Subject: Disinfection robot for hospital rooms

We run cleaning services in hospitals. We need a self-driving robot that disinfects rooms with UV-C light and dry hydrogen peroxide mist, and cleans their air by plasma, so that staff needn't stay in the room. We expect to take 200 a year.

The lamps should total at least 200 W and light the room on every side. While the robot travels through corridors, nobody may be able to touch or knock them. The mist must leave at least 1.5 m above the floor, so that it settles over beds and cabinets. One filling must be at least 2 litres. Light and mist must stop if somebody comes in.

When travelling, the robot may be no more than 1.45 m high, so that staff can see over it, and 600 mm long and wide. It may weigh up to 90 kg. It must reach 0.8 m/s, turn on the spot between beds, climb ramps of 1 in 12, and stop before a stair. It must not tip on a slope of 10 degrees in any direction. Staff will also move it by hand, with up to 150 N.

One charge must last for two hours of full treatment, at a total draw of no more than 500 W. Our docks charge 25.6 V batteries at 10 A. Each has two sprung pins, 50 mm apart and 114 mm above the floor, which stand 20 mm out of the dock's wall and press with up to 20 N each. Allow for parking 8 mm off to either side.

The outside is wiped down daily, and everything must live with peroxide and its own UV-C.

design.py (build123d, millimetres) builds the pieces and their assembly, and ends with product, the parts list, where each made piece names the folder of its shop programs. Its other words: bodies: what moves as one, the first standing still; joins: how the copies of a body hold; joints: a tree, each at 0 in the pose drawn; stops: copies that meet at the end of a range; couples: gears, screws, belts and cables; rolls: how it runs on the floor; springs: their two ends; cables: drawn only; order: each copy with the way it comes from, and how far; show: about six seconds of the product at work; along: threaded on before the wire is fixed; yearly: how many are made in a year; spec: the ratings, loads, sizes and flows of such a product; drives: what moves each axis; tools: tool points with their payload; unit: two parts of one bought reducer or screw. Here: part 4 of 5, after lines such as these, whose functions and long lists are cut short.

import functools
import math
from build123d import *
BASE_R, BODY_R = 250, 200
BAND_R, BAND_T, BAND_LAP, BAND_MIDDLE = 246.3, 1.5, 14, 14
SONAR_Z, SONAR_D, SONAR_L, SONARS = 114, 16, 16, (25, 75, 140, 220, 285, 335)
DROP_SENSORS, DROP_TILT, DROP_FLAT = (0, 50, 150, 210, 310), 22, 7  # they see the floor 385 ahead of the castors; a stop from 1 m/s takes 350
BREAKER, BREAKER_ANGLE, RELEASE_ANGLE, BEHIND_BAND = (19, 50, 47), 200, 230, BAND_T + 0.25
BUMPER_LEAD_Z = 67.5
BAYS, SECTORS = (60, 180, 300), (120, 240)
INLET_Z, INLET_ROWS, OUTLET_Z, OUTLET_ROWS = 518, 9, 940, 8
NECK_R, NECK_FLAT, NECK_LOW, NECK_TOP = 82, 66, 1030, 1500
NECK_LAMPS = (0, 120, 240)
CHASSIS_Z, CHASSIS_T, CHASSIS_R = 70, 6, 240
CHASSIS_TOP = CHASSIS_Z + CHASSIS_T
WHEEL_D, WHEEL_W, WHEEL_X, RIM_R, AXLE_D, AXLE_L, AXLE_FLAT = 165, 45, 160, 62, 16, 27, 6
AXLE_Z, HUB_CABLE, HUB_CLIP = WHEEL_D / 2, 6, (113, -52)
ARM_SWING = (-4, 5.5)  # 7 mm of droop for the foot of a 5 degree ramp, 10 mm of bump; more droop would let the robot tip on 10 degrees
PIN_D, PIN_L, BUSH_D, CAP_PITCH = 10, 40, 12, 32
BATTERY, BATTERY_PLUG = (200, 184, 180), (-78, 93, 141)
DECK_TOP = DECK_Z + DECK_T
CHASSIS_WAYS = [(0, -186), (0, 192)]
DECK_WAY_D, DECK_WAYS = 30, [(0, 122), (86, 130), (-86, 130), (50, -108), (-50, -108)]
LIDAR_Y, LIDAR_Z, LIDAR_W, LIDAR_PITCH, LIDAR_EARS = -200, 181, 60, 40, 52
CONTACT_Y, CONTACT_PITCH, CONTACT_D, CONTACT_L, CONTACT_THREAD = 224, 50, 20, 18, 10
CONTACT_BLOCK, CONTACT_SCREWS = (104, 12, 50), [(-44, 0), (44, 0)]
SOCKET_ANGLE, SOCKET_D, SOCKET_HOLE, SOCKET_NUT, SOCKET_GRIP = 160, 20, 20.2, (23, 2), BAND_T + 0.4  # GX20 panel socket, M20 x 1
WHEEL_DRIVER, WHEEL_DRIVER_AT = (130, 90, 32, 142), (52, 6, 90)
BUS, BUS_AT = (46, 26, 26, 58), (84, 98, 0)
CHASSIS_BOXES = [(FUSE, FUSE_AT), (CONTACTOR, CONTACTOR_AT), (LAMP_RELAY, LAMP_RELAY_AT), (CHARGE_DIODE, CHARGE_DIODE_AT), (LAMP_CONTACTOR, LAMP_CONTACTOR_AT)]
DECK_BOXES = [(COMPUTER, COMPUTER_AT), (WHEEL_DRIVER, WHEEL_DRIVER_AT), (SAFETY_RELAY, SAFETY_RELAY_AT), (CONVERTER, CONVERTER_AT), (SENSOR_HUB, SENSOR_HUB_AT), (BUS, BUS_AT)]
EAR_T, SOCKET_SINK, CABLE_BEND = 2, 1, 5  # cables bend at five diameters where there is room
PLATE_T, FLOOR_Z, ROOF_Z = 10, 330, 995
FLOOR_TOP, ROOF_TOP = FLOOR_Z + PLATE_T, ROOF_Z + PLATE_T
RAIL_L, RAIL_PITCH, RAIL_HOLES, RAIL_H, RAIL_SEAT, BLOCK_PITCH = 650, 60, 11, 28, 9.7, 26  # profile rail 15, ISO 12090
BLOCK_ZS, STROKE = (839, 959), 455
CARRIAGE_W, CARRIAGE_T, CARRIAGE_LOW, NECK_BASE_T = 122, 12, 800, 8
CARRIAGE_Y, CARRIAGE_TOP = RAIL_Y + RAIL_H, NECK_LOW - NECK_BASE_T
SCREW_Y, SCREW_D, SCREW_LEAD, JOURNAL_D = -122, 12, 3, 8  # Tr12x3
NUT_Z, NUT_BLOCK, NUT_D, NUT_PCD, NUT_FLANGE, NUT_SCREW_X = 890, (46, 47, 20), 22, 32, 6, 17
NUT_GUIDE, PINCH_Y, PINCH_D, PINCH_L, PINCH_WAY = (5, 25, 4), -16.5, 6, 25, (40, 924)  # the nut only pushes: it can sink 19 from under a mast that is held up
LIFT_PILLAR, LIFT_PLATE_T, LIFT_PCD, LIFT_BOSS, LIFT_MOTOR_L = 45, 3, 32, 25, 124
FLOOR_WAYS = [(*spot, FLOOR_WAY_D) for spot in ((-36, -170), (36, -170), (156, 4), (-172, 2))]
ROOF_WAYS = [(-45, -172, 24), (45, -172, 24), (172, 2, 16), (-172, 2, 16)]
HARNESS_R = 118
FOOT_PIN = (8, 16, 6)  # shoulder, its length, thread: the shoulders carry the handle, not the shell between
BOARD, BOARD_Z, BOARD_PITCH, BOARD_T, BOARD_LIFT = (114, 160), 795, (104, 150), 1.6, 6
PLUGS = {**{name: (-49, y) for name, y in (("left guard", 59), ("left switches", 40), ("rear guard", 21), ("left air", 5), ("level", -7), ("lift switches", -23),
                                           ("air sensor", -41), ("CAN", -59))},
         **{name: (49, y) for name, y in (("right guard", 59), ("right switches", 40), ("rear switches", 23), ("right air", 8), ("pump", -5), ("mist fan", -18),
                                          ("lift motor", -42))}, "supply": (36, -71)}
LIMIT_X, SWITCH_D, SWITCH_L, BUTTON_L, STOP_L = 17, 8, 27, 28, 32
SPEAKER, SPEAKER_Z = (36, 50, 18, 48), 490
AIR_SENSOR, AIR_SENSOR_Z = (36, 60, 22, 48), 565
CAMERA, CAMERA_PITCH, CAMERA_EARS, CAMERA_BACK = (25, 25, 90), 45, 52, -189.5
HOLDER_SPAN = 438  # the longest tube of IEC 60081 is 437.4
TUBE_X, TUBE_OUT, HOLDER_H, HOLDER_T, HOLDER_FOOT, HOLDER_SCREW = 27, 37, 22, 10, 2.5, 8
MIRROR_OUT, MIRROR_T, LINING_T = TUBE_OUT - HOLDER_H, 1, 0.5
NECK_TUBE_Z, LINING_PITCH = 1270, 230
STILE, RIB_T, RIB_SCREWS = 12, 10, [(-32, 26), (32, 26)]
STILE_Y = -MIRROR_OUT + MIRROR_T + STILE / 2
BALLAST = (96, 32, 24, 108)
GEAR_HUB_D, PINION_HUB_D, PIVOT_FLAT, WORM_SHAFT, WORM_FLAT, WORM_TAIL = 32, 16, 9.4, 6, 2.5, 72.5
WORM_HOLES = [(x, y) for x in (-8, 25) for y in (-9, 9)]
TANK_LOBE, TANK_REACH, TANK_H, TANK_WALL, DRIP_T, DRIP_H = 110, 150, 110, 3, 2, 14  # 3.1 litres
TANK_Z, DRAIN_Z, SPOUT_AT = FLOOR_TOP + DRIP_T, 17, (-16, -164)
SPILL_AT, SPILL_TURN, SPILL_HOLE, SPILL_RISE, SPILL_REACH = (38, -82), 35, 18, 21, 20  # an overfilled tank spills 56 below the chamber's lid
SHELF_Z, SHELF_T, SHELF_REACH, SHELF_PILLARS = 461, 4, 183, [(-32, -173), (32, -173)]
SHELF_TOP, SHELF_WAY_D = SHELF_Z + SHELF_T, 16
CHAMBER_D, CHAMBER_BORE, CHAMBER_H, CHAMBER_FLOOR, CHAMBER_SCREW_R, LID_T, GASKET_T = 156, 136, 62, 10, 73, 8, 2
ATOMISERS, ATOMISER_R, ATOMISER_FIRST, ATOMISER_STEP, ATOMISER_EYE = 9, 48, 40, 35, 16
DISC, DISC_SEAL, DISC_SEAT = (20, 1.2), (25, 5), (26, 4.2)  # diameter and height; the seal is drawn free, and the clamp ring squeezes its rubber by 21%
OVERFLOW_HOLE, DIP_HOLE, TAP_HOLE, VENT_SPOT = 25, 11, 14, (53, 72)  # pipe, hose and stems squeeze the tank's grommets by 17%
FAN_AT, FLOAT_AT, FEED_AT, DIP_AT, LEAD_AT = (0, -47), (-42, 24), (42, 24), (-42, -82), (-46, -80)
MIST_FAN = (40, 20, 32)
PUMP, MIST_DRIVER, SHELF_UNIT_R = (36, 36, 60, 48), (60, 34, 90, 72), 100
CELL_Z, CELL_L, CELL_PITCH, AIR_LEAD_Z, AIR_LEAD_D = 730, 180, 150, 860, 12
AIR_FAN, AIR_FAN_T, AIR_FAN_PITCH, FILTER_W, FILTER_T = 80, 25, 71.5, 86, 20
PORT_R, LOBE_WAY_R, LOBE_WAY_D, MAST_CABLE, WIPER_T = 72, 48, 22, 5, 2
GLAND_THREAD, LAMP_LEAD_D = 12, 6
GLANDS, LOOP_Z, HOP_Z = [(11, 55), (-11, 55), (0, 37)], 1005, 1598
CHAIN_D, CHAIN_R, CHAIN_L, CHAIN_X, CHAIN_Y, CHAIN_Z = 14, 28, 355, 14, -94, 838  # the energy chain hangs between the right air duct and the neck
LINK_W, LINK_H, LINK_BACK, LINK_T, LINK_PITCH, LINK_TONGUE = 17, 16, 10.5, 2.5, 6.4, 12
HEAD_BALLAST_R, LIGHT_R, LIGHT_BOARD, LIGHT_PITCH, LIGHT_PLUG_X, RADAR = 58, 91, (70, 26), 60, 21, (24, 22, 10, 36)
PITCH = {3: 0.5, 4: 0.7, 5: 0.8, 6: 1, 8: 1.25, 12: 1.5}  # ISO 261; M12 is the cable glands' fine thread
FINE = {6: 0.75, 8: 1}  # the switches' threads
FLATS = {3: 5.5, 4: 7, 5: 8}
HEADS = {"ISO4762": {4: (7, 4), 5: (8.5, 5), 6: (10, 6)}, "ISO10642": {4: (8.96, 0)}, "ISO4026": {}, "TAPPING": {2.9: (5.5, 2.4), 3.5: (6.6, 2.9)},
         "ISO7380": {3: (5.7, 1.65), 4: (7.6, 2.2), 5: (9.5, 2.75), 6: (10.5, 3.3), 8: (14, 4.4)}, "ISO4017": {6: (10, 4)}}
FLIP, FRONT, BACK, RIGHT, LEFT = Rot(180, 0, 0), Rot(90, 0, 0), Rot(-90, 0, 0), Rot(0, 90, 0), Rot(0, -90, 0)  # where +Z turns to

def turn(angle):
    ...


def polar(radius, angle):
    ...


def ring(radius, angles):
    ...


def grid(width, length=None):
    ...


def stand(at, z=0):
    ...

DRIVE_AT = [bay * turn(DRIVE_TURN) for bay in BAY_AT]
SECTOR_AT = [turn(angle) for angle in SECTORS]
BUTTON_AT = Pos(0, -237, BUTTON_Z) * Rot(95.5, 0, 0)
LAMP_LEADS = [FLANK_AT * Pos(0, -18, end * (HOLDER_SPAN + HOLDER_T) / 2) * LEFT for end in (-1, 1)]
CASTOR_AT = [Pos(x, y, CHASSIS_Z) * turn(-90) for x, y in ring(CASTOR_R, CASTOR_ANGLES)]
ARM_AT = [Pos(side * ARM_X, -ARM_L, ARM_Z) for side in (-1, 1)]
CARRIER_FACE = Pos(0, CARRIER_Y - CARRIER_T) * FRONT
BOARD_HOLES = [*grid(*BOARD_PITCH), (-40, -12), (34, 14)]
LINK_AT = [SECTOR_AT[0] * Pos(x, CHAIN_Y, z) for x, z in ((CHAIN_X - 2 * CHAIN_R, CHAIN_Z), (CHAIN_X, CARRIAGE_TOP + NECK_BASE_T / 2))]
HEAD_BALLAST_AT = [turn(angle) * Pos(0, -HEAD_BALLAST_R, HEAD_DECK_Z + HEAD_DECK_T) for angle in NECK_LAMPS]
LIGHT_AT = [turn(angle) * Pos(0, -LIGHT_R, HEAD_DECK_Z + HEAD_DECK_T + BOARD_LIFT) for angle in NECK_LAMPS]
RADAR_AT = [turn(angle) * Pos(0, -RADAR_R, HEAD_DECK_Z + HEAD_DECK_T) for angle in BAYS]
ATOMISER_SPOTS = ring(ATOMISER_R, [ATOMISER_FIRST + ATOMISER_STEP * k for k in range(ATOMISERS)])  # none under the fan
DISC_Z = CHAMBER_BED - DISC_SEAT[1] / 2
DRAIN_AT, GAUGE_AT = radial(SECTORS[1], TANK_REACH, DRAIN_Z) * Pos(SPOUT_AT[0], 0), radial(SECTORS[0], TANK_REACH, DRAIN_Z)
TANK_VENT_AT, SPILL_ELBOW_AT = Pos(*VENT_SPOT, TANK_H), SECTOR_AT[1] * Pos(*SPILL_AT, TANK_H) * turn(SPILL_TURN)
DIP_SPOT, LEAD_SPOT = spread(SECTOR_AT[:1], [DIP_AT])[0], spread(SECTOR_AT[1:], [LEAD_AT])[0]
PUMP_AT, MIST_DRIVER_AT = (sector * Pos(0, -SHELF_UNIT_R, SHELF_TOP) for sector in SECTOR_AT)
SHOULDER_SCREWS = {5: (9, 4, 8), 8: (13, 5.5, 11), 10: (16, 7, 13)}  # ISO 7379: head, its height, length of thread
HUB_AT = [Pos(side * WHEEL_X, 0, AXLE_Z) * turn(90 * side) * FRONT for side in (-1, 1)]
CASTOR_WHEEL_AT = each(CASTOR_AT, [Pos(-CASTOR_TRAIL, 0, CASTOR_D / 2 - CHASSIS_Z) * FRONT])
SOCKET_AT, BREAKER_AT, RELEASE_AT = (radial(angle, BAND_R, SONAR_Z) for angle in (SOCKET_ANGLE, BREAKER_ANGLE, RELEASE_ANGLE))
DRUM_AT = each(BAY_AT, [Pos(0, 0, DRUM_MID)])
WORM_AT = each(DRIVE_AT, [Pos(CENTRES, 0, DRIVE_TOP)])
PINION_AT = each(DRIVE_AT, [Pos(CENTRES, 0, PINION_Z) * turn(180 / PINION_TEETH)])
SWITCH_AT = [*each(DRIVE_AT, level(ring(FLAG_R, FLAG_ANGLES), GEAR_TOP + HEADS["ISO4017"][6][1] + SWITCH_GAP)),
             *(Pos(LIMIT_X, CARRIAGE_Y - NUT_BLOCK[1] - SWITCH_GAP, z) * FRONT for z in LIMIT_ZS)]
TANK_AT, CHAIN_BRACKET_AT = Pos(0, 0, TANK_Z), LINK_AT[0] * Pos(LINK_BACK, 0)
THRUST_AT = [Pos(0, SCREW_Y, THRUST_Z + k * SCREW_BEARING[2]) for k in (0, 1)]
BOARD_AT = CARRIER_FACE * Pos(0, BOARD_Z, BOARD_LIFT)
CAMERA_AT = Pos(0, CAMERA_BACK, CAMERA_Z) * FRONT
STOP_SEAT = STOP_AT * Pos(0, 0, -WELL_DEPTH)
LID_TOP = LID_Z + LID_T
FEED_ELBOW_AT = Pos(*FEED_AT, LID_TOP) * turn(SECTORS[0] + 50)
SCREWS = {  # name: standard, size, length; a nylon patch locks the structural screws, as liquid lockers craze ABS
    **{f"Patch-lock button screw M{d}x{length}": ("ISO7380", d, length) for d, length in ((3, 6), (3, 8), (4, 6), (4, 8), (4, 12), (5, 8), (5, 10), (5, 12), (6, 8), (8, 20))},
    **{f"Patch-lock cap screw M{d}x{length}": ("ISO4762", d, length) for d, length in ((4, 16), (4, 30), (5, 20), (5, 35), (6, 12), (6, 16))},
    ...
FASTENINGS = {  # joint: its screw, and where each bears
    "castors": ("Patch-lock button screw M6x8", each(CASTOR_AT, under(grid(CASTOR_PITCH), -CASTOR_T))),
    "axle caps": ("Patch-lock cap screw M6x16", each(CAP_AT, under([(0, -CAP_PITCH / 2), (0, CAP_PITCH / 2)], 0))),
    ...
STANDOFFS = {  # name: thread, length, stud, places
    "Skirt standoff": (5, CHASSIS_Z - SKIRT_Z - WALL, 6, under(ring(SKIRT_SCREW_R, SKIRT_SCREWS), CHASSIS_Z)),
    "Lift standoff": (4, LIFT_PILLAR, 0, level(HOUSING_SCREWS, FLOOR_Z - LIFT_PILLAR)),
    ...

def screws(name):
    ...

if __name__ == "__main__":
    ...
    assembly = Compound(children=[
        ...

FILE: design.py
        *screws("Patch-lock button screw M3x8"),  # Patch-lock button screw M3x8
        *screws("Patch-lock button screw M4x6"),  # Patch-lock button screw M4x6
        *screws("Patch-lock button screw M4x8"),  # Patch-lock button screw M4x8
        *screws("Patch-lock button screw M4x12"),  # Patch-lock button screw M4x12
        *screws("Patch-lock button screw M5x8"),  # Patch-lock button screw M5x8
        *screws("Patch-lock button screw M5x10"),  # Patch-lock button screw M5x10
        *screws("Patch-lock button screw M5x12"),  # Patch-lock button screw M5x12
        *screws("Patch-lock button screw M6x8"),  # Patch-lock button screw M6x8
        *screws("Patch-lock button screw M8x20"),  # Patch-lock button screw M8x20
        *screws("Patch-lock cap screw M4x16"),  # Patch-lock cap screw M4x16
        *screws("Patch-lock cap screw M4x30"),  # Patch-lock cap screw M4x30
        *screws("Patch-lock cap screw M5x20"),  # Patch-lock cap screw M5x20
        *screws("Patch-lock cap screw M5x35"),  # Patch-lock cap screw M5x35
        *screws("Patch-lock cap screw M6x12"),  # Patch-lock cap screw M6x12
        *screws("Patch-lock cap screw M6x16"),  # Patch-lock cap screw M6x16
        *screws("Patch-lock hexagon screw M6x8"),  # Patch-lock hexagon screw M6x8
        *screws("Countersunk screw M4x8"),  # Countersunk screw M4x8
        *screws("Countersunk screw M4x10"),  # Countersunk screw M4x10
        *screws("Countersunk screw M4x12"),  # Countersunk screw M4x12
        *screws("Tapping screw 2.9x9.5"),  # Tapping screw 2.9x9.5
        *screws("Tapping screw 2.9x13"),  # Tapping screw 2.9x13
        *screws("Tapping screw 2.9x32"),  # Tapping screw 2.9x32
        *screws("Tapping screw 3.5x9.5"),  # Tapping screw 3.5x9.5
        *screws("Tapping screw 3.5x16"),  # Tapping screw 3.5x16
        *screws("Tapping screw 3.5x19"),  # Tapping screw 3.5x19
        *screws("Patch-lock set screw M3x6"),  # Patch-lock set screw M3x6
        *screws("Patch-lock set screw M4x6"),  # Patch-lock set screw M4x6
    ])


# ---------------------------------------------------------------- Cables and hoses
def point(place, *offset):
    return [round(v, 3) for v in (place * Pos(*offset)).position]


def heading(place, local=(0, 0, 1)):
    return [round(v, 6) + 0 for v in (place * Pos(*local)).position - place.position]


def cable(d, *route, finish="black rubber"):
    """A cable through rounded corners. A name among the corners is the body that carries those after it; between two bodies it hangs free."""
    body, stops = "frame", []
    for item in route:
        if isinstance(item, str):
            body = item
        else:
            stops.append((body, Vector(*item)))
    legs = [b - a for (_, a), (_, b) in zip(stops, stops[1:])]
    sharp = [0, *(math.tan(math.radians(a.get_angle(b)) / 2) for a, b in zip(legs, legs[1:])), 0]
    room = [0.98 * leg.length / max(sharp[k] + sharp[k + 1], 0.01) for k, leg in enumerate(legs)]
    through = []
    for k, (body, corner) in enumerate(stops):
        sides = [(side, i) for side, i in ((-1, k - 1), (1, k)) if 0 <= i < len(legs)]
        reach = sharp[k] * min(CABLE_BEND * d, *(room[i] for _, i in sides))
        for side, i in [(side, i) for side, i in sides if stops[k + side][0] == body] if reach > 0.1 else sides[:1]:
            way = legs[i].normalized()
            through.append([body, [round(v, 2) for v in corner + way * (side * reach)], [round(v, 4) + 0 for v in way]])
    return {"d": d, "finish": finish, "through": through}


def run(place, *corners):
    return [point(place, *corner) for corner in corners]


def upright(spot, *heights):
    return [(*spot[:2], z) for z in heights]


def lane(way, k, count=6, radius=7):
    """The place of the k-th cable in a hole."""
    return tuple(a + b for a, b in zip(way, polar(radius, 360 * k / count)))


def terminal(place, unit, x, y, z):
    """From a terminal in the top of a unit up to that height."""
    start = point(place, x, y, unit[2] - SOCKET_SINK)
    return upright(start, start[2], z)


def socket(place, unit, end, across, z, out):
    """Straight out of the socket in one end of a unit."""
    return run(place, *((end * (unit[0] / 2 + reach), across, z) for reach in (-SOCKET_SINK, out)))


def plug(name, out=22):
    return run(BOARD_AT, *((*PLUGS[name], BOARD_T + z) for z in (0, out)))


fuse, contactor, relay, charge_diode, lamp_contactor = (functools.partial(terminal, stand(at, CHASSIS_TOP), unit) for unit, at in CHASSIS_BOXES)
safety, converter, hub, bus = (functools.partial(terminal, stand(at, DECK_TOP), unit) for unit, at in DECK_BOXES[2:])
computer, wheel_driver, safety_relay = (functools.partial(socket, stand(at, DECK_TOP), unit) for unit, at in DECK_BOXES[:3])
POWER_WAY, RELAY_WAY, SENSOR_WAY, _, LIDAR_WAY = DECK_WAYS
RED, GREY, YELLOW, PTFE = "#b3202c rubber", "grey rubber", "yellow plastic", "white plastic"


def battery(x, z, y):
    return [(x, BATTERY_PLUG[1], z), (x, y, z)]


def breaker(depth, z):
    start = point(BREAKER_AT, 0, BREAKER[1] / 2, -depth)
    return upright(start, start[2], z)


def release(side, z):
    return run(RELEASE_AT, (3 * side, 0, -BUTTON_L), (3 * side, 0, -BUTTON_L - 14), (3 * side, z - SONAR_Z, -BUTTON_L - 14))


def sensor_lane(k):
    return lane(SENSOR_WAY, k, 8, 8)


def relay_lane(k):
    return lane(RELAY_WAY, k, 7, 7.5)


def power_cables():
    charge_y = CONTACT_Y - CONTACT_BLOCK[1] / 2 - HEADS["ISO4762"][5][1]
    return [
        cable(6, *battery(-90, 172, 160), *breaker(16, 172)[::-1], finish=RED),
        cable(6, *breaker(38, 170), *upright(lane(POWER_WAY, 3, 5), 180, 292), *bus(-14, 5, 292)[::-1], finish=RED),
        cable(6, *battery(-78, 182, 158), (-34, 158, 182), *upright(lane(POWER_WAY, 4, 5), 193, 282), *bus(-14, -5, 282)[::-1]),
        cable(4, (25, charge_y, SONAR_Z), *upright((25, 194), SONAR_Z, 150), (112, 186, 150), *charge_diode(-12, 0, 150)[::-1], finish=RED),
        cable(4, *charge_diode(12, 0, 172), *battery(90, 172, 113)[::-1], finish=RED),
        cable(4, (-25, charge_y, SONAR_Z), *upright((-25, 194), SONAR_Z, 182), *battery(72, 182, 148)[::-1]),
        cable(4, *run(SOCKET_AT, (-3, 0, -SONAR_L), (-3, 0, -36), (-3, 26, -36)), (125, 170, 140), *charge_diode(0, 4, 140)[::-1], finish=RED),
        cable(4, *run(SOCKET_AT, (3, 0, -SONAR_L), (3, 0, -36), (3, 58, -36)), *battery(71, 172, 140)[::-1]),
        cable(6, *bus(-4, 5, 302), *upright(lane(POWER_WAY, 2, 5), 302, 195), *contactor(-10, -5, 160)[::-1], finish=RED),
        cable(6, *contactor(10, 5, 158), *fuse(14, 4, 158)[::-1], finish=RED),
        cable(6, *fuse(4, 4, 150), *upright(POWER_WAY, 185, 270), (45, POWER_WAY[1], 300), *bus(4, 5, 300)[::-1]),
        cable(6, *fuse(6, -4, 146), *upright(lane(POWER_WAY, 1, 5), 175, 256), *wheel_driver(1, 12, 25, 14)[::-1], finish=RED),
        cable(6, *wheel_driver(1, 12, 18, 27), socket(stand(BUS_AT, DECK_TOP), BUS, -1, 0, 18, 0)[0]),
        cable(5, *fuse(-4, -4, 138), (-30, 140, 150), *upright(lane(POWER_WAY, 0, 5), 165, 316), (45, -60, 316), *upright((31, -176), 316, 690), *plug("supply")[::-1]),
        cable(5, *fuse(-13, 4, 165), (70, 146, 165), *lamp_contactor(-9, 4, 165)[::-1], finish=RED),
        cable(5, *lamp_contactor(9, 4, 136), *relay(19, -8, 136)[::-1], finish=RED),
        cable(5, *relay(19, 8, 154), (0, 186, 154), *fuse(-4, 4, 154)[::-1]),
        cable(3, *bus(14, -5, 288), *upright(sensor_lane(2), 288, 200), *release(-1, 168)[::-1]),
        cable(3, *release(1, 174), *upright(sensor_lane(4), 204, 278), (22, 112, 262), *wheel_driver(1, 20, 25, 16)[::-1]),
        cable(4, *bus(4, -5, 280), *converter(14, 0, 280)[::-1]),
        cable(4, converter(-14, 0, 0)[0], (-14, -78, 272), *computer(-1, -26, 41, 21)[::-1]),
        cable(3, *bus(-4, -5, 298), *hub(4, 4, 298)[::-1]),
        cable(3, *bus(14, 0, 272), *safety_relay(1, 4, 41, 23)[::-1]),
        *(cable(HUB_CABLE, f"{name} suspension", (side * (WHEEL_X - AXLE_L), 0, AXLE_Z), (side * HUB_CLIP[0], 0, AXLE_Z + 6), "frame",
                *((side * HUB_CLIP[0], HUB_CLIP[1] + along, CHASSIS_TOP + 1.5 + HUB_CABLE / 2) for along in (22, -28)), (side * HUB_CLIP[0], y, z),
                *upright((x, y), z, 256), wheel_driver(-1, WHEEL_DRIVER_AT[0] - x, 25, 0)[0])
          for name, side, x, y, z in (("left", -1, 54, -103, 140), ("right", 1, 45, -104, 150))),
    ]


def from_below(end, k):
    """From under the chassis, in front or behind, round the battery and up through the deck."""
    detour = [] if end else [(-20, -112, 130 + 3 * k), (-110, -112, 160 + 3 * k), (-110, 90, 160 + 3 * k)]
    return [*upright(lane(CHASSIS_WAYS[end], k, 4, 4), 52, 100 if detour else 170), *detour, *upright(sensor_lane(k), 170 + 5 * k)]


def safety_cables():
    def to_front(x, y, z):
        return [(60, -70, z), *upright((x, y), z, 560)]

    return [
        cable(4, *safety_relay(-1, 0, 52, 25), *to_front(28, -170, 300), *upright((25, -188), 700, 945), *run(STOP_SEAT, (0, 0, -STOP_L - 14), (0, 0, -STOP_L)), finish=YELLOW),
        cable(3, *safety_relay(-1, 0, 60, 25), *to_front(37, -177, 307), *upright((21, -184), 680, 850), *run(BUTTON_AT, (5, 0, -BUTTON_L - 18), (5, 0, -BUTTON_L)), finish=YELLOW),
        *(cable(3.5, *run(turn(180 * end), (0, -BASE_R, BUMPER_LEAD_Z), (0, -232, BUMPER_LEAD_Z), (0, -212, 52)), *from_below(end, k), *upright(sensor_lane(k), 322),
                *safety(24 + 8 * end, 4, 322)[::-1], finish=YELLOW) for end, k in ((0, 7), (1, 3))),
        cable(3, *safety_relay(1, -4, 53, 55), *upright(RELAY_WAY, 284, 205), *contactor(2, 7, 205)[::-1], finish=YELLOW),
        cable(3, *safety_relay(1, -4, 45, 48), *upright(relay_lane(6), 276, 195), *lamp_contactor(0, -6, 150)[::-1], finish=YELLOW),
        cable(3, *safety_relay(-1, 4, 38, 57), *wheel_driver(-1, -26, 24, 13)[::-1], finish=YELLOW),
        cable(3, *safety(12, 4, 313), (-24, 100, 300), *computer(1, -30, 44, 16)[::-1], finish=YELLOW),
    ]


def sensor_cables():
    def to_hub(k):
        return [*upright(sensor_lane(k), 268 + 3 * k), *hub(5 * k - 15, -4, 268 + 3 * k)[::-1]]

    def sonar(angle):
        return [(*polar(BAND_R - SONAR_L, angle), SONAR_Z), *upright(polar(218, angle), SONAR_Z, 160)]

    chain = sorted(angle + 360 * (angle < 180) for angle in (*SONARS, *DROP_SENSORS))
    return [
        *(cable(2.5, *upright(polar(209, 180 * end + 8), CHASSIS_Z - 3, 52), *from_below(end, k), *to_hub(k)) for end, k in ((0, 0), (1, 5))),
        cable(2.5, *sonar(chain[0]), *upright(sensor_lane(6), 200), *to_hub(6)),
        *(cable(2.5, *sonar(a), *((*polar(230, a + (b - a) * share), 160) for share in (1 / 3, 2 / 3) if b - a > 30), *sonar(b)[::-1]) for a, b in zip(chain, chain[1:])),
        cable(2.5, *run(TANK_AT * GAUGE_AT, (0, 8, 10), (0, 32, 10), (-58, 32, 10)), *upright(FLOOR_WAYS[2], TANK_Z + DRAIN_Z + 32, 319), *hub(-4, 4, 319)[::-1]),
        cable(3, *battery(-70, 172, 108), *upright(sensor_lane(1), 205, 272), *computer(1, 8, 41, 16)[::-1], finish=GREY),
        cable(3, *computer(1, -4, 37, 30), hub(16, 5, 0)[0], finish=GREY),
        cable(3, *computer(1, -36, 31, 17), *wheel_driver(1, 28, 22, 17)[::-1], finish=GREY),
        cable(3, *computer(1, -24, 41, 26), *upright(relay_lane(5), 272, 195), *relay(-18, -6, 125)[::-1], finish=GREY),
        cable(4, (-20, LIDAR_Y + LIDAR_W / 2, 200), (-20, -156, 200), *upright(LIDAR_WAY, 200, 260), computer(-1, -22, 29, 0)[0], finish=GREY),
    ]

def front_cables():
    def from_computer(k, x, y, z):
        return [*computer(-1, 6 * k - 14, 39, 40), *upright((x, y), 300, z)]

    def beside(unit, z):
        return run(CARRIER_FACE, (0, z - unit[1] / 2 - 12, unit[2] - 6), (0, z - unit[1] / 2, unit[2] - 6))

    def lift_switch(k):
        return run(SWITCH_AT[6 + k], (0, 0, SWITCH_L), (0, 0, SWITCH_L + 14))

    camera_plug = point(CAMERA_AT, -CAMERA[0] / 2, -20, 10)
    return [
        cable(3, *from_computer(0, -29, -166, 425), *beside(SPEAKER, SPEAKER_Z)),
        cable(4, *from_computer(1, -35, -178, 578), (-34, camera_plug[1], 614), (-34, *camera_plug[1:]), camera_plug, finish=GREY),
        cable(3, *from_computer(2, -30, -176, 850), *run(BUTTON_AT, (0, 0, -BUTTON_L - 22), (0, 0, -BUTTON_L))),
        cable(3, *from_computer(3, -42, -176, 700), *plug("CAN")[::-1], finish=GREY),
        cable(4, (19, SCREW_Y, 166), (34, SCREW_Y, 166), *upright((52, -114), 166, 290), *upright((43, -167), 300, 660), (44, -182, 700), *plug("lift motor")[::-1]),
        cable(3, *plug("air sensor", 26), (-40, -186, AIR_SENSOR_Z), *run(CARRIER_FACE, (0, AIR_SENSOR_Z, 36), (0, AIR_SENSOR_Z, AIR_SENSOR[2] - SOCKET_SINK))),
        cable(3, *plug("lift switches", 24), *lift_switch(0)[::-1]),
        cable(3, *lift_switch(0), *upright((20, -185), 760, 560), *lift_switch(1)[::-1]),
    ]


def roof_cables():
    def over_roof(name, k, last):
        """From a plug of the control board up through the roof, and round the mast as far as the last angle."""
        side, z = math.copysign(1, last), ROOF_TOP + 10 + 3.2 * k
        arc = [(*polar(HARNESS_R, side * angle), z) for angle in (*range(60, abs(last) - 12, 30), abs(last))]
        return [*plug(name, 15 + 2 * k), *upright(lane(ROOF_WAYS[side > 0], k), 940, z), (side * 68, -100, z), *arc]

    def down_side(name, k, side, z):
        way = over_roof(name, k, 90 * side)
        return [*way, *upright(lane(ROOF_WAYS[2 + (side < 0)], k, 3, 3), way[-1][2], z)]

    def motor(k):
        return run(WORM_AT[k], (WORM_TAIL + 12, 0, 12.5), (WORM_TAIL, 0, 12.5))

    def switch(k, side):
        return run(SWITCH_AT[2 * k + (side < 0)], (0, 0, SWITCH_L + 12), (0, 0, SWITCH_L))

    def to_switches(k, way):
        return cable(3, *way, *upright(point(DRIVE_AT[k], -14, 44), way[-1][2], switch(k, 1)[0][2]), *switch(k, 1))

    cell_top = CELL_Z + CELL_L / 2
    return [
        cable(3, *over_roof("right guard", 3, 105), (140, 62, 1045), *motor(0)),
        cable(3, *over_roof("rear guard", 3, -115), (-138, 92, 1045), *motor(1)),
        cable(3, *plug("left guard", 23), *upright(lane(ROOF_WAYS[0], 1, 12, 9), 940, 1015), (-24, -170, 1045.5), motor(2)[1]),
        to_switches(0, over_roof("right switches", 4, 60)[:-1]), to_switches(1, over_roof("rear switches", 5, 145)), to_switches(2, over_roof("left switches", 2, -60)),
        *(cable(3, *switch(k, 1)[::-1], *switch(k, -1)) for k in range(3)),
        *(cable(3, *down_side(name, 0, side, AIR_LEAD_Z),
                *run(sector, (-55 * side, -178, AIR_LEAD_Z), (0, -178, AIR_LEAD_Z), (0, -148, AIR_LEAD_Z), (4, -148, cell_top)))
          for name, side, sector in zip(("right air", "left air"), (1, -1), SECTOR_AT)),
        *(cable(3, *run(sector, (30, -159, cell_top), (30, -159, OUTLET_Z - AIR_FAN / 2))) for sector in SECTOR_AT),
        cable(3, *down_side("pump", 1, 1, SHELF_TOP + 48), *socket(PUMP_AT, PUMP, -1, -6, 48, 36)[::-1]),
        cable(3, *down_side("mist fan", 2, 1, 546), (90, 0, 546), (45, FAN_AT[1], 546), (MIST_FAN[0] / 2, FAN_AT[1], 546)),
        cable(3, *down_side("level", 1, -1, 556), (-110, 4, 556), *upright(FLOAT_AT, 556, LID_TOP + 6)),
    ]


def from_relay(k, z):
    return [*relay(6 * k - 12, 6 if k % 2 else -6, 125), *upright(relay_lane(k), 195, z)]


def guard_cables(k):
    drum, guard, end = DRUM_AT[k], GUARDS[k], BALLAST[0] / 2 - SOCKET_SINK
    y, lead_x, lead_z = STILE_Y + STILE / 2 + 15, TUBE_X - 10, (HOLDER_SPAN + HOLDER_T) / 2
    return [
        cable(4, *from_relay(k, 310), *([(45, 176, 310)] if BAYS[k] == 180 else []), *upright(point(drum), 310, FLOOR_Z + 1),
              guard, *run(drum, (0, 0, -200), (0, 0, -110), (-20, y, -75), (-20, y, -end))),
        cable(3, guard, *run(drum, (-20, y, end), (-20, y, end + 16), (20, y, end + 16), (20, y, end))),
        *(cable(2.5, guard, *run(drum, *((side * a, b, way * c) for a, b, c in (
            (34, y, end), (34, y, 80), (lead_x, 2, 180), (lead_x, 2, lead_z), (lead_x, -MIRROR_OUT, lead_z)))), finish=PTFE) for side in (-1, 1) for way in (-1, 1)),
    ]


def mast_cables():
    hang = (CHAIN_L - math.pi * CHAIN_R - (LINK_AT[1].position.Z - CHAIN_Z) + LINK_H) / 2  # from the fixed link to the loop, with the mast raised

    def through_chain(d, k, start, end, **more):
        """Up beside the right air duct, down through the energy chain, and over the neck base's tongue."""
        x, y = polar(3.6, 90 * k + 45)
        over = LINK_H / 2 + 17
        fixed = cable(d, *start, *upright(lane(FLOOR_WAYS[2], k, 4, 5.5), start[-1][2], CHAIN_Z + over), *run(LINK_AT[0], (x, y, over), (x, y, -hang)), **more)
        moving = cable(d, "mast", *run(LINK_AT[1], (x, y, -LINK_H / 2), (x, y, over)), *upright(point(LINK_AT[1], x + 32, y), LINK_AT[1].position.Z + over, end[0][2]), *end)
        return {**fixed, "through": fixed["through"] + moving["through"]}

    def up_the_neck(k):
        return [*upright(GLANDS[k], LOOP_Z, CARRIAGE_TOP, NECK_TUBE_Z), *upright(lane((0, LOBE_WAY_R), k + 1, 3, 5), NECK_TOP - 30, HOP_Z + 6)]

    def ballast(k, x, y=0, z=HOP_Z):
        return terminal(HEAD_BALLAST_AT[k], BALLAST, x, y, z)

    def light(k, end, z=HOP_Z - 8):
        start = point(LIGHT_AT[k], end * LIGHT_PLUG_X, 0, BOARD_T)
        return upright(start, start[2], z)

    def radar(k, end, z=HOP_Z - 4):
        return terminal(RADAR_AT[k], RADAR, 6 * end, 0, z)

    def lamp_lead(k, way, *more):
        frame = turn(NECK_LAMPS[k])
        return [*run(frame * Pos(0, 0, NECK_TUBE_Z) * LAMP_LEADS[way], (0, 0, 13), (0, 0, -16)), *run(frame, *more)]

    top, pinch_y, (pinch_x, pinch_z) = NECK_TUBE_Z + (HOLDER_SPAN + HOLDER_T) / 2, SCREW_Y + PINCH_Y, PINCH_WAY
    return [
        {"d": CHAIN_D, "finish": "black plastic",
         "through": [*(["frame", point(LINK_AT[0], 0, 0, -z), [0, 0, -1]] for z in (LINK_H / 2, hang)), ["mast", point(LINK_AT[1], 0, 0, -LINK_H / 2), [0, 0, 1]]]},
        through_chain(MAST_CABLE, 0, from_relay(3, 306), [*up_the_neck(0), *ballast(1, 14, 0, HOP_Z + 6)[::-1]]),
        through_chain(MAST_CABLE, 1, hub(-12, 4, 308), [*up_the_neck(1), *light(2, -1, HOP_Z + 6)[::-1]], finish=GREY),
        through_chain(MAST_CABLE, 2, safety(10, -4, 316), [*up_the_neck(2), *radar(1, -1, HOP_Z + 6)[::-1]], finish=YELLOW),
        through_chain(3, 3, safety(-20, -4, 313), [(62, 20, 1012), *upright((pinch_x, -76), 1012, pinch_z), (pinch_x, -106, pinch_z), (19, -106, pinch_z),
                                                      (19, pinch_y, pinch_z), *upright((0, pinch_y), pinch_z, NUT_Z + PINCH_L)], finish=YELLOW),
        *(cable(3, "mast", *ballast(a, -30), *ballast(b, 6)[::-1]) for a, b in ((1, 0), (0, 2))),
        *(cable(2.5, "mast", *lamp_lead(k, 1, *upright((41, -20), top, HOP_Z)), *ballast(k, 22)[::-1], finish=PTFE) for k in range(3)),
        *(cable(2.5, "mast", *lamp_lead(k, 0, (39.5, -38.5, 1400), *upright((46, -27), 1470, HOP_Z)), *ballast(k, 33)[::-1], finish=PTFE) for k in range(3)),
        *(cable(3, "mast", *light(k - 1, 1), *light(k, -1)[::-1], finish=GREY) for k in (0, 1)),
        *(cable(3, "mast", *radar(k - 1, 1), *radar(k, -1)[::-1], finish=YELLOW) for k in (2, 0)),
    ]


def mist_cables():
    def atomiser(k):
        z, spot, driver = SHELF_Z - 6, ATOMISER_SPOTS[k], socket(MIST_DRIVER_AT, MIST_DRIVER, -1, 8, 46 + 3 * k, 14)
        around = [] if k else [(*polar(22, 120), z)]
        return cable(1.6, *driver, *upright(lane(LEAD_SPOT, k, ATOMISERS, 3), SHELF_TOP + 20, z), *around, *upright(spot, z, DISC_Z - DISC[1] / 2))

    hose = {"finish": "#dedbd0 plastic"}
    return [
        cable(4, *from_relay(4, 318), *upright(lane(FLOOR_WAYS[3], 1, 4, 4), 318, 523), *socket(MIST_DRIVER_AT, MIST_DRIVER, 1, 0, 58, 22)[::-1]),
        *(atomiser(k) for k in range(ATOMISERS)),
        cable(6, *upright(DIP_SPOT, TANK_Z + TANK_WALL + 2, SHELF_TOP + 40), point(PUMP_AT, SOCKET_SINK - PUMP[0] / 2, 8, 40), **hose),
        cable(6, *run(PUMP_AT, (PUMP[0] / 2 - SOCKET_SINK, 8, 40), *upright((39, 19), 40, LID_TOP + 8 - SHELF_TOP)), point(FEED_ELBOW_AT, 0, -16, 8), **hose),
        cable(6, *run(TANK_AT * DRAIN_AT, (0, 0, -9), (0, 0, -22), (0, TANK_WALL + 3 - DRAIN_Z, -50)), **hose),  # the tap draws from the tank's floor
        cable(13, *run(TANK_AT * SPILL_ELBOW_AT, (0, -SPILL_REACH, SPILL_RISE), (0, -55, SPILL_RISE)), *run(SECTOR_AT[1], (71, -168, 458), (45, -161, TANK_Z + 5)), **hose),
    ]


GUARDS = ("right guard", "rear guard", "left guard")
# Rails    battery 25.6 V, 60 A peak, through the hand-switched 50 A breaker to the fused distribution block (6 mm2); its management board reports charge and current by CAN
#          dock contacts and socket charge it through the fused diode, 10 A, and are dead off the dock
#          standing 24 V, fused 5 A a branch: safety relay, sensor hub, brake release and converter; 12 V, 5 A from the converter: computer, which feeds lidar, camera and power button
#          switched 24 V, 50 A from the contactor to the fuse block: wheel driver 30 A (4 mm2), control board 7.5 A (1 mm2), treatment contactor and relay 20 A (2.5 mm2)
#          minus, unswitched, to the distribution block: from the wheel driver (4 mm2), and from the fuse block's minus bar (6 mm2), which takes control board and treatment relay
# Stop     the yellow cables; stop button, bumpers, pinch switch and the computer's watchdog go to the safety relay: it opens the treatment contactor at once,
#          gives the wheel driver 0.6 s to brake, then opens the contactor; it reads both contactors' mirror contacts, and only the power button resets it
# Bumpers  each has one twin cable, out and back through its 8.2 kilohm end resistor, so that the safety relay also finds a broken wire
# People   the presence sensors' contacts lie in series, closed while nobody is near, on a mast cable of their own: the safety relay opens the treatment contactor
# Wheels   each hub motor with Hall sensors, encoder and brake: one channel of the wheel driver, by its own 6 mm cable; CAN from the computer
# Brakes   applied by springs, lifted by the wheel driver's brake outputs, 0.5 A each; to push the robot, the release switch lifts them and disables the motors
# Lift     motor and encoder: a bridge of the control board, 4 mm cable; its two limit switches share a 3 mm cable to the board's inputs; the bridge limits at about 1 A, 200 N upward;
#          downward only the mast's own 80 N bear on what is under the head, and the pinch switch opens as the nut sinks away
# Guards   each motor with encoder: a bridge of the control board, 3 mm cable over the roof; each pair of limit switches likewise; the bridge limits at 0.3 A
# Lamps    relay channels 1 to 3, fused 4 A: a 4 mm twin cable through each lower pivot to two ballasts; channel 4, 5 A: a mast cable to three; twin PTFE leads to each holder
# Mist     relay channel 5, fused 7.5 A: atomiser driver, with a plugged twin lead to each disc; pump, mist fan and level switch: outputs and an input of the control board
# Air      each plasma cell with its fan: an output of the control board; air sensor: its serial port
# Sensors  ultrasonic and drop sensors on one bus, floor lights, light boards (grey mast cable) and tank level sensor: sensor hub; speaker and light band call full at 2.7 litres
# Plugs    on the control board, like plugs have like pins: supply VH 2, motors XH 6, limit switches XH 4, level switch XH 3, outputs XH 2, air sensor (5 V) PH 4, CAN PH 3
# Front    power button, speaker and depth camera: computer
CABLES = [*power_cables(), *safety_cables(), *sensor_cables(), *front_cables(), *roof_cables(), *(lead for k in range(3) for lead in guard_cables(k)), *mast_cables(),
          *mist_cables()]


# ---------------------------------------------------------------- The product
def copies(piece, *numbers):
    return [f"{piece}-{number}" for number in numbers]


def first(piece, count):
    return copies(piece, *range(1, count + 1))


def share(k, **counts):
    """The k-th set of copies, where each set has that many of each piece."""
    return [f"{piece.replace('_', ' ')}-{k * count + i + 1}" for piece, count in counts.items() for i in range(count)]


def screws_of(joint, k=0, sets=1):
    """The screws of a joint by name, with their places; or the k-th of so many like sets."""
    screw, places = FASTENINGS[joint]
    earlier = list(FASTENINGS)[:list(FASTENINGS).index(joint)]
    start, count = sum(len(FASTENINGS[name][1]) for name in earlier if FASTENINGS[name][0] == screw), len(places) // sets
    return {f"{screw}-{start + i + 1}": places[i] for i in range(k * count, (k + 1) * count)}


ABOVE, BELOW, AHEAD, BEHIND = [0, 0, 1], [0, 0, -1], [0, -1, 0], [0, 1, 0]


def put(names, way=ABOVE, travel=60):
    return {"put": [names] if isinstance(names, str) else list(names), "from": way, "travel": travel}


def fasten(joint, k=0, sets=1):
    ways = {}
    for name, place in screws_of(joint, k, sets).items():
        ways.setdefault(tuple(heading(place)), []).append(name)
    return [put(names, list(way), SCREWS[FASTENINGS[joint][0]][2] + 12) for way, names in ways.items()]


def group(name, start, *steps):
    return {"group": name, "steps": [{"put": [start]}, *steps]}


def made(material, finish, *names, **more):
    return {name: {"folder": name.lower().replace(" ", "_"), "material": material, "finish": finish, **more} for name in names}


def bought(name, material, finish, grams, *threads):
    return {"bought": name, "material": material, "finish": finish, "grams": grams, **({"threads": list(threads)} if threads else {})}


def thread(size, start, end, male=False, pitch=None):
    return {"male": male, "d": size, "pitch": pitch or PITCH[size], "from": list(start), "to": list(end)}


def taps(size, spots, depth):
    return [thread(size, (*spot, 0), (*spot, depth)) for spot in spots]


def shoulder_entry(shoulder, length, size, grams):
    return bought(f"shoulder screw{' ISO 7379' * (shoulder > 6)}, {shoulder} x {length}, M{size}, with locking patch", "steel", "blackened steel", grams,
                  thread(size, (0, 0, -length), (0, 0, -length - SHOULDER_SCREWS[shoulder][2]), True))


def standoff_entry(size, length, stud, _):
    foot = thread(size, (0, 0, 0), (0, 0, -stud or 2.5 * size), male=bool(stud))
    return bought(f"hexagon standoff M{size} x {length}, {'male-female' if stud else 'female-female'}", "stainless steel", "stainless steel",
                  round(0.006 * FLATS[size] ** 2 * length, 1), foot, thread(size, (0, 0, length), (0, 0, max(length - 2.5 * size, 1))))


WHITE = "#eeeeea paint"
HUB_MOTOR = "brushless hub servo motor 6.5 inch, 24 V 200 W, 6 N m, 12 N m peak, with 1024-line encoder, spring-applied brake 5 N m 24 V and solid tyre"
CASTOR = "swivel castor with crowned non-marking tread, wheel 50, 70 high, offset 17, 40 kg"
BUSH = "flanged plastic bush 10 x 12 x 10"
RAIL = "profile rail and carriage 15, standard, 650 long, two carriages, 11.4 kN"
LEAD_SCREW = "lead screw Tr12x3 with flanged polymer nut, ends machined"
LIFT_MOTOR = "planetary gear motor 42 mm, 24 V, 420 rpm, 0.8 N m, encoder"
GUARD_MOTOR = "self-locking worm gear motor with Hall encoder, 24 V, 30 rpm, 0.5 N m"
THRUST_BEARING = "angular contact ball bearing 708, 8 x 22 x 7"
STOP_BUTTON = "emergency stop button 22 mm, 40 mm low head, twist release, 2 NC"
ATOMISER = "ultrasonic atomiser disc 20 mm, 1.7 MHz, 15 W, glass-coated, in its FKM seal of 55 Shore A"

PIECES = {
    **made("ABS", WHITE, "Skirt", "Front base cover", "Rear base cover", "Cover ledge", "Front shell", "Right shell", "Left shell", "Service hatch", "Filter panel", "Shoulder cap",
           "Guard door", "Head dome", "Crown", "Head bowl"),
    **made("ABS", "#eeeeea plastic", "Door rib", "Stop well", "Drip tray", "Mist nozzle", "Riser socket", "Mist riser", "Mist funnel", "Dome lug"),
    **made("ABS", "#a4a8a6 paint", "Front panel"),
    **made("ABS", "black plastic", "Apron", "Slot liner"),
    **made("acrylic", "#d5d9ea plastic", "Light band"),
    **made("acrylic", "clear", "Camera window"),
    **made("ABS", "chrome", "Mirror cowl"),
    **made("HDPE", "#dedbd0 plastic", "Tank"),
    **made("PP", "#c9c6ba plastic", "Mist chamber", "Chamber lid", "Overflow pipe", "Mist duct", "Duct gland"),
    **made("acetal (POM)", "black plastic", "Contact block"),
    **made("rubber EPDM", "grey rubber", "Mast wiper"),
    **made("foam", "black rubber", "Tank pad", "Battery pad", "Lid gasket", "Air gasket", "Crown seal"),
    **made("mild steel S235", "black paint", "Chassis plate", "Deck", "Sensor band", "Band bracket"),
    **made("mild steel S235", "zinc steel", "Axle cap", "Battery tray", "Battery strap", "Lidar bracket", "Lift motor plate", "Guard motor plate", "Camera bracket"),
    **made("spring steel", "blackened steel", "Wheel spring"),
    **made("stainless steel 304", "polished stainless steel", "Guard end"),
    **made("stainless steel 316", "stainless steel", "Mist shelf"),
    **made("brass C360", "brass", "Guard pinion"),
    **made("brass C360", "nickel", "Charging contact"),
    **made("aluminium 6061-T6", "aluminium", "Swing arm", "Arm fork", "Spring seat", "Deck post", "Body post", "Floor plate", "Roof plate", "Rail post", "Rear post",
           "Thrust housing", "Mast plate", "Nut bracket", "Neck base", "Handle anchor", "Guard stile", "Lower pivot", "Upper pivot", "Guard gear"),
    **made("aluminium 6061-T6", "#b4b6b8 paint", "Handle foot", "Handle bar"),
    **made("aluminium 6063-T6", WHITE, "Neck"),
    **made("aluminium 6063-T6", "aluminium", "Air collar"),
    **made("aluminium 5052-H32", "aluminium", "Air duct", "Air duct cover", "Head deck", "Hatch frame", "Equipment carrier"),
    **made("aluminium 5052-H32", "polished aluminium", "Guard reflector", "Neck reflector"),
    **made("FR4", "green", "Control board", "Light board"),
    **made("ABS", "#eeeeea plastic", "Drain pipe", "Filler cup"),
    **made("stainless steel 316", "stainless steel", "Atomiser clamp ring"),
    **made("mild steel S235", "zinc steel", "Chain bracket"),
    "Hub motor stator": bought(HUB_MOTOR, "steel", "steel", 1900),
    "Hub motor rotor": bought(HUB_MOTOR, "aluminium", "aluminium", 1050),
    "Tyre": bought(HUB_MOTOR, "rubber", "black rubber", 450),
    "Castor plate": bought(CASTOR, "zinc steel", "zinc steel", 86),
    "Castor fork": bought(CASTOR, "zinc steel", "zinc steel", 93),
    "Castor wheel": bought(CASTOR, "rubber", "grey rubber", 33),
    "Arm bush": bought(BUSH, "acetal", "grey plastic", 1),
    "Shoulder screw": shoulder_entry(PIN_D, PIN_L, 8, 39),
    "Handle screw": shoulder_entry(*FOOT_PIN, 14),
    "Nut guide screw": shoulder_entry(*NUT_GUIDE, 6),
    "Rubber buffer": {"bought": "FOOT 10x5"},
    "Battery": bought("LiFePO4 battery 25.6 V 50 Ah, 1280 Wh, with protection board, thermistor and charge gauge on CAN", "steel", "dark blue paint", 13100),
    "Contactor": bought("DC contactor 50 A with mirror contact, coil 24 V with suppressor", "PBT", "black plastic", 190),
    "Treatment contactor": bought("DC contactor 25 A with mirror contact, coil 24 V with suppressor", "PBT", "black plastic", 90),
    "Main breaker": bought("circuit breaker and main switch 32 V 50 A, push on, push off, M16 bush", "PBT", "black plastic", 100,
                           thread(SONAR_D - 0.2, (0, 0, -1), (0, 0, 4), True, 1)),
    "Fuse block": bought("blade fuse block 32 V 60 A, three ways and a minus bar, with fuses of 30, 20 and 7.5 A", "PBT", "red plastic", 50),
    "Brake release switch": bought("key switch 16 mm, two poles, 24 V 3 A", "zinc", "black plastic", 22, thread(SONAR_D - 0.2, (0, 0, 0), (0, 0, -10), True, 1)),
    "Treatment relay": bought("solid-state DC relay module, five fused channels, 24 V 8 A each, CAN", "PBT", "black plastic", 110),
    "Charge diode": bought("blocking diode module with 15 A fuse, 32 V", "PBT", "black plastic", 50),
    "Chassis grommet": bought("open rubber grommet, 20 mm hole, 14 bore, 6 mm panel", "rubber", "black rubber", 3),
    "Motor cable clip": bought("self-adhesive cable clip for 6 mm", "PA6", "white plastic", 1),
    "Drop sensor": bought("infrared time-of-flight drop sensor 5 V, 1 m, 16 mm with flat, beam 22 degrees down", "ABS", "black plastic", 8),
    "Floor light": bought("red LED strip 24 V 2 W, self-adhesive, 145 long", "silicone", "red plastic", 5),
    "Ultrasonic sensor": bought("sealed ultrasonic range sensor 5 V, 16 mm", "ABS", "black plastic", 8),
    "Charging socket": bought("circular panel socket GX20, 4 pins of 10 A, two to a pole", "zinc", "nickel", 20, thread(SOCKET_D, (0, 0, 0), (0, 0, -10), True, 1)),
    "Charging socket nut": bought("panel nut M20 x 1", "brass", "nickel", 2.4, thread(SOCKET_D, (0, 0, 0), (0, 0, SOCKET_NUT[1]), pitch=1)),
    "Socket nut": bought("panel nut M16 x 1", "brass", "nickel", 3, thread(SONAR_D - 0.2, (0, 0, 0), (0, 0, 3), pitch=1)),
    "Lidar": bought("2D lidar scanner 270 degrees, 10 m, 12 V 4 W", "PC", "black plastic", 250, *taps(3, ring(LIDAR_PITCH / 2, (90, 270)), 5)),
    "Computer": bought("fanless industrial computer 12 V 20 W with CAN, Wi-Fi, 4G and Bluetooth", "aluminium", "dark grey paint", 1100),
    "Wheel driver": bought("dual hub servo driver 24 V, 2 x 15 A, 30 A peak, CAN, with brake outputs, release and quick-stop inputs", "aluminium", "black paint", 430),
    "Safety relay": bought("configurable safety relay 24 V 6 A, six two-channel inputs, monitored reset, instant and delayed outputs", "PA6", "yellow plastic", 180),
    "Converter": bought("DC-DC converter 24 V to 12 V 5 A", "aluminium", "aluminium", 80),
    "Sensor hub": bought("range sensor hub with gyroscope, 5 V sensor supply and light outputs, 24 V 1 W, CAN", "ABS", "grey plastic", 45),
    "Distribution block": bought("fused distribution terminal block 32 V 60 A", "PBT", "grey plastic", 70),
    "Bumper": bought("safety edge switch strip 22 x 10, self-adhesive, 510 long", "rubber", "black rubber", 110),
    "Profile rail": bought(RAIL, "bearing steel", "ground steel", 940),
    "Rail block": bought(RAIL, "bearing steel", "ground steel", 180, *(thread(4, (x, RAIL_H, z), (x, RAIL_H - 5, z)) for x, z in grid(BLOCK_PITCH))),
    "Lead screw": bought(LEAD_SCREW, "stainless steel", "stainless steel", 480, thread(8, (0, 0, 0), (0, 0, -8), True)),
    "Lead nut": bought(LEAD_SCREW, "acetal", "#d8c890 plastic", 20),
    "Thrust bearing inner": bought(THRUST_BEARING, "bearing steel", "steel", 4),
    "Thrust bearing outer": bought(THRUST_BEARING, "bearing steel", "steel", 8),
    "Top bearing inner": {"bought": "BEARING 608"},
    "Top bearing outer": {"bought": "BEARING 608"},
    "Guard bearing inner": {"bought": "BEARING 6804"},
    "Guard bearing outer": {"bought": "BEARING 6804"},
    "Bearing nut": {"bought": "ISO4035 M8"},
    "Switch nut": {"bought": "ISO4035 M8x1"},
    "Clinch standoff": {"bought": "STANDOFF M3x10"},
    "Deck grommet": bought("open rubber grommet, 30 mm hole, 24 bore, 4 mm panel", "rubber", "black rubber", 4),
    "Duct grommet": bought("open rubber grommet, 12 mm hole, 6 bore, 1.5 mm panel", "rubber", "black rubber", 1),
    "Shelf grommet": bought("open rubber grommet, 16 mm hole, 10 bore, 4 mm panel", "rubber", "black rubber", 1),
    "Cable bush": bought(BUSH, "acetal", "grey plastic", 1),
    "Floor grommet": bought("open rubber grommet, 30 mm hole, 24 bore, 10 mm panel", "rubber", "black rubber", 6),
    "Energy chain end": bought("end link with strain relief, for energy chain 10 x 14, radius 28", "PA6", "black plastic", 3),
    "Pinch switch": bought("plunger switch M6 x 0.75 with lock nut, 24 V, closed while pressed", "stainless steel", "stainless steel", 6,
                           thread(PINCH_D, (0, 0, 1), (0, 0, NUT_BLOCK[2]), True, FINE[PINCH_D])),
    "Lift motor": bought(LIFT_MOTOR, "steel", "steel", 650, *taps(4, ring(LIFT_PCD / 2, range(0, 360, 90)), -8)),
    "Lift motor shaft": bought(LIFT_MOTOR, "steel", "steel", 12),
    "Lift coupling": bought("clamp beam coupling 20 x 32, bores 8 and 6", "aluminium", "aluminium", 22),
    "Cable gland": bought("cable gland M12 x 1.5, short", "PA6", "grey plastic", 4, thread(GLAND_THREAD, (0, 0, 0), (0, 0, -NECK_BASE_T), True)),
    "Presence sensor": bought("microwave presence sensor 24 GHz, 24 V 0.5 W, with fail-safe relay contact", "ABS", "black plastic", 10),
    "Lamp ballast": bought("electronic lamp ballast 24 V DC for one 25 W tube", "aluminium", "aluminium", 110),
    "Lamp holder": bought("G13 twist-lock lamp holder with spring clip contacts", "ceramic", "white plastic", 14),
    "UV tube": bought("low-ozone UV-C lamp tube T8 G13 25 W, 254 nm, 437 long", "glass", "#a8f0ff plastic", 75),
    "Stop pin": {"bought": "ISO2338 4x16"},
    "Frame dowel": {"bought": "ISO2338 4x16"},
    "Lift flag": {"bought": "ISO2338 8x10", "material": "steel"},
    "Fan nut": {"bought": "ISO4035 M4", "material": "stainless steel", "finish": "stainless steel"},
    "Guard motor": bought(GUARD_MOTOR, "zinc alloy", "zinc alloy", 147, *taps(3, WORM_HOLES, 5)),
    "Guard motor shaft": bought(GUARD_MOTOR, "steel", "steel", 8),
    "Limit switch": bought("flush inductive limit switch M8 x 1, 1.5 mm on steel, 24 V NPN", "brass", "nickel", 9, thread(SWITCH_D, (0, 0, 0), (0, 0, SWITCH_L), True, FINE[SWITCH_D])),
    "Drain valve": bought("PP angle drain tap with barbed 9 mm push-in stem, 8 mm spout", "PP", "blue plastic", 7),
    "Tank vent": bought("push-in membrane vent, barbed 9 mm stem", "PP", "white plastic", 2),
    "Tank level sensor": bought("hydrostatic level sensor 0 to 20 mbar, 5 V, barbed 9 mm push-in stem", "PP", "white plastic", 8),
    "Spill elbow": bought("PP hose elbow with duckbill valve, barbed 13 mm push-in stem, for 10 mm hose", "PP", "white plastic", 5),
    **{f"{name} grommet": bought(f"FKM grommet, {hole} mm hole, {hole - 6} bore, 3 mm panel", "rubber FKM", "black rubber", 2)
       for name, hole in (("Overflow", OVERFLOW_HOLE), ("Hose", DIP_HOLE), ("Tap", TAP_HOLE), ("Spill", SPILL_HOLE))},
    "Atomiser": bought(ATOMISER, "ceramic", "nickel", 3),
    "Atomiser seal": bought(ATOMISER, "rubber FKM", "black rubber", 2),
    "Duct seal": {"bought": "ORING 39x2.5", "material": "rubber FKM"},
    "Duct slide ring": {**bought("PTFE slide ring for rod 36, groove 43.3 x 3.2", "PTFE", "white plastic", 1.1), "flexible": True},  # it is folded into its groove
    "Mist fan": bought("coated fan 40 x 20, 24 V 3 W, IP68", "PBT", "black plastic", 32),
    "Level switch": bought("optical level switch M8, 24 V", "PP", "white plastic", 6, thread(8, (0, 0, 0), (0, 0, -LID_T), True)),
    "Feed elbow": bought("PP hose elbow M8, 6 mm", "PP", "white plastic", 2, thread(8, (0, 0, 0), (0, 0, -LID_T), True)),
    "Feed pump": bought("peristaltic pump 24 V 5 W, 100 ml/min", "PP", "blue plastic", 110),
    "Atomiser driver": bought("ultrasonic atomiser driver, nine channels, 24 V 6 A", "aluminium", "black paint", 260),
    "Plasma cell": bought("plasma air cleaning module with its supply, 24 V 10 W", "PBT", "grey plastic", 420, *taps(4, ring(CELL_PITCH / 2, (0, 180)), 6)),
    "Air fan": bought("fan 80 x 25, 24 V 5 W", "PBT", "black plastic", 90),
    "Air filter": bought("pleated PM2.5 air filter 86 x 86 x 20", "PP", "white plastic", 25),
    "Speaker": bought("boxed speaker 8 ohm 3 W", "ABS", "black plastic", 35),
    "Air sensor": bought("peroxide, PM2.5 and humidity sensor module 5 V", "ABS", "blue plastic", 60),
    "Depth camera": bought("stereo depth camera 90 x 25 x 25, USB 5 V 2 W", "aluminium", "black paint", 72, *taps(3, ring(CAMERA_PITCH / 2, (0, 180)), 5)),
    "Power button": bought("push button 22 mm, two poles, with blue ring light, 12 V", "stainless steel", "#8f9cf0 plastic", 28, thread(22, (0, 0, 0), (0, 0, -14), True, 1)),
    "Emergency stop body": bought(STOP_BUTTON, "PA6", "black plastic", 24, thread(22, (0, 0, 0), (0, 0, -14), True, 1)),
    "Emergency stop head": bought(STOP_BUTTON, "PA6", "#b3202c plastic", 14),
    "Button nut": bought("panel nut M22 x 1", "brass", "nickel", 4, thread(22, (0, 0, 0), (0, 0, 3), pitch=1)),
    **{name: standoff_entry(*sizes) for name, sizes in STANDOFFS.items()},
    **{name: {"bought": f"{standard} {'' if standard == 'TAPPING' else 'M'}{size}x{length}", "material": "stainless steel", "finish": "stainless steel"}
       for name, (standard, size, length) in SCREWS.items() if standard != "ISO4017"},
    "Patch-lock hexagon screw M6x8": {"bought": "ISO4017 M6x8", "material": "steel", "finish": "zinc steel"},
}

SIDES = ("left", "right")
BODIES = {
    "frame": ["Chassis plate-1"],
    **{f"{side} suspension": [*share(k, Swing_arm=1, Arm_bush=2, Axle_cap=1, Hub_motor_stator=1), *screws_of("axle caps", k, 2)] for k, side in enumerate(SIDES)},
    **{f"{side} wheel": share(k, Hub_motor_rotor=1, Tyre=1) for k, side in enumerate(SIDES)},
    **{f"castor {k + 1}": share(k, Castor_fork=1) for k in range(4)},
    **{f"castor wheel {k + 1}": share(k, Castor_wheel=1) for k in range(4)},
    "lift screw": share(0, Lead_screw=1, Thrust_bearing_inner=2, Top_bearing_inner=1, Bearing_nut=2, Lift_coupling=1, Lift_motor_shaft=1),
    "mast": [*share(0, Mast_plate=1, Rail_block=4, Nut_bracket=1, Lift_flag=1, Lead_nut=1, Neck_base=1, Cable_gland=3, Neck=1, Neck_reflector=3, Head_bowl=1, Head_standoff=3,
                    Head_deck=1, Light_board=3, Presence_sensor=3, Light_band=1, Head_dome=1, Mist_nozzle=9, Mist_funnel=1, Riser_socket=1, Mist_riser=1,
                    Dome_lug=3, Filler_cup=1, Crown=1, Crown_seal=1, Nut_guide_screw=2, Pinch_switch=1),
             "Energy chain end-2", *screws_of("chain links", 1, 2),
             *share(2, UV_tube=3, Lamp_holder=6, Lamp_ballast=3), *first("Board standoff", 6),
             *(name for joint in ("rail blocks", "nut bracket", "neck reflectors", "neck holders", "neck", "neck base", "head deck", "head units", "light boards", "dome")
               for name in screws_of(joint))],
    **{guard: [*share(k, Guard_stile=2, Guard_end=2, Mirror_cowl=2, Door_rib=2, Guard_door=1, Guard_reflector=1, Lower_pivot=1, Upper_pivot=1, Guard_bearing_inner=2,
                      Lamp_ballast=2, Lamp_holder=4, UV_tube=2, Guard_gear=1, Stop_pin=1, Cable_bush=1),
               *(name for joint in ("cowls", "pivots", "stiles", "door ribs", "guard ballasts", "guard holders", "gears", "flags") for name in screws_of(joint, k, 3))]
       for k, guard in enumerate(GUARDS)},
    **{f"{guard} pinion": [*share(k, Guard_pinion=1, Guard_motor_shaft=1), *screws_of("pinions", k, 3)] for k, guard in enumerate(GUARDS)},
}


def joined(kind, names, hosts):
    """Joins each copy to its host; the copies are shared evenly among the hosts."""
    return [[name, hosts[k * len(hosts) // len(names)], kind] for k, name in enumerate(names)]


JOINS = [
    *joined("press", first("Arm bush", 4), first("Swing arm", 2)),
    *joined("glue", first("Rubber buffer", 8), ["Chassis plate-1"] * 4 + ["Floor plate-1"] * 2 + ["Roof plate-1"] * 2),
    *joined("press", first("Clinch standoff", len(BOARD_HOLES)), ["Equipment carrier-1"]),
    *joined("press", first("Frame dowel", 8), first("Rail post", 2) * 2),
    *joined("glue", ["Battery pad-1"], ["Battery strap-1"]),
    *joined("glue", share(0, Floor_light=2, Motor_cable_clip=2), ["Chassis plate-1"]),
    *joined("glue", first("Bumper", 2), ["Skirt-1"]),
    *joined("weld", first("Band bracket", 4), ["Sensor band-1"]),  # spot welds, before the powder coat
    *joined("glue", share(0, Ultrasonic_sensor=6, Drop_sensor=5), ["Sensor band-1"]),
    *joined("glue", ["Slot liner-1"], ["Cover ledge-1"]),  # methacrylate adhesive on bared faces, like the other joins of ABS to ABS
    *joined("press", ["Top bearing inner-1"], ["Lead screw-1"]),
    *joined("clamp", ["Lead screw-1", "Lift motor shaft-1"], ["Lift coupling-1"]),
    *joined("rests", ["Nut bracket-1"], ["Lead nut-1"]),  # the screw carries the nut, and the mast stands on its flange
    *joined("press", ["Lift flag-1"], ["Nut bracket-1"]),
    *joined("press", first("Guard bearing inner", 6), [f"{end} pivot-{k}" for k in (1, 2, 3) for end in ("Lower", "Upper")]),  # k5 seats, drawn at the nominal size
    *joined("press", first("Cable bush", 3), first("Lower pivot", 3)),
    *joined("glue", first("Door rib", 6), first("Guard door", 3)),
    *joined("press", first("Stop pin", 9), first("Guard gear", 3) + ["Roof plate-1"] * 6),
    *joined("clamp", first("Lamp holder", 18), first("UV tube", 9)),  # twist locks with spring contacts
    *joined("glue", first("Tank pad", 2), ["Mist shelf-1"]),
    *joined("weld", ["Overflow pipe-1"], ["Mist chamber-1"]),  # hot-gas weld
    *joined("weld", ["Chamber lid-1", "Duct gland-1"], ["Mist duct-1"]),  # hot-gas welds
    *joined("glue", first("Air collar", 4), first("Air duct", 2)),
    *joined("glue", first("Air gasket", 4), ["Filter panel-1", "Right shell-1", "Filter panel-2", "Left shell-1"]),
    *joined("glue", ["Front shell-1", "Camera window-1"], ["Front panel-1"]),
    *joined("glue", first("Hatch frame", 2), ["Right shell-1", "Left shell-1"]),  # elastic adhesive
    *joined("weld", first("Handle foot", 2), ["Handle bar-1"]),  # TIG
    *joined("glue", ["Stop well-1"], ["Shoulder cap-1"]),
    *joined("glue", [*first("Mist nozzle", 9), "Light band-1", "Mist funnel-1", "Filler cup-1"], ["Head dome-1"]),
    *joined("glue", ["Mist funnel-1", "Mist riser-1"], ["Riser socket-1"]),
    *joined("glue", first("Dome lug", 3), ["Mist funnel-1"]),
    *joined("glue", ["Crown seal-1"], ["Crown-1"]),
    *joined("press", ["Crown seal-1"], ["Head dome-1"]),  # the crown is the filler cap, and pulls out by hand with about 25 N
    *joined("press", ["Drain valve-1", "Tank vent-1", "Tank level sensor-1", "Spill elbow-1"], [*first("Tap grommet", 3), "Spill grommet-1"]),  # their barbs also catch behind the grommets
    *joined("rests", ["Tank-1"], ["Drip tray-1"]),  # the tray's walls locate it and the foam pads hold it down
    *joined("glue", ["Drain pipe-1"], ["Drip tray-1"]),
]


def hinge(name, on, place, axis=None, **more):
    return {"name": name, "type": "hinge", "on": on, "moves": name, "at": point(place), "axis": axis or ABOVE, **more}


ACROSS = [1, 0, 0]

JOINTS = [
    *(hinge(f"{side} suspension", "frame", place, ACROSS, range=list(ARM_SWING)) for side, place in zip(SIDES, ARM_AT)),
    *(hinge(f"{side} wheel", f"{side} suspension", place * Pos(0, 0, WHEEL_W / 2), ACROSS) for side, place in zip(SIDES, HUB_AT)),
    *(hinge(f"castor {k + 1}", "frame", place) for k, place in enumerate(CASTOR_AT)),
    *(hinge(f"castor wheel {k + 1}", f"castor {k + 1}", place, ACROSS) for k, place in enumerate(CASTOR_WHEEL_AT)),
    {"name": "lift", "type": "slide", "on": "frame", "moves": "mast", "at": [0, SCREW_Y, NUT_Z], "axis": ABOVE, "range": [-STROKE, 0]},
    hinge("lift screw", "frame", THRUST_AT[1]),
    *(hinge(guard, "frame", place, range=[0, 180]) for guard, place in zip(GUARDS, DRUM_AT)),
    *(hinge(f"{guard} pinion", "frame", place) for guard, place in zip(GUARDS, PINION_AT)),
]


def wheel_steps(k):
    n = k + 1
    return [group(f"wheel {n}", f"Swing arm-{n}", put(f"Arm bush-{2 * n - 1}", [-1, 0, 0]), put(f"Arm bush-{2 * n}", ACROSS),
                  put(f"Arm fork-{n}", AHEAD), put(f"Shoulder screw-{n}", [-1, 0, 0], 70),
                  put(share(k, Hub_motor_stator=1, Hub_motor_rotor=1, Tyre=1), BELOW, 120), put(f"Axle cap-{n}", BELOW), *fasten("axle caps", k, 2)),
            put(f"@wheel {n}", heading(HUB_AT[k]), 140)]


def link_steps(k):
    return [put(f"Energy chain end-{k + 1}", heading(LINK_AT[k] * LEFT), 120), *fasten("chain links", k, 2)]
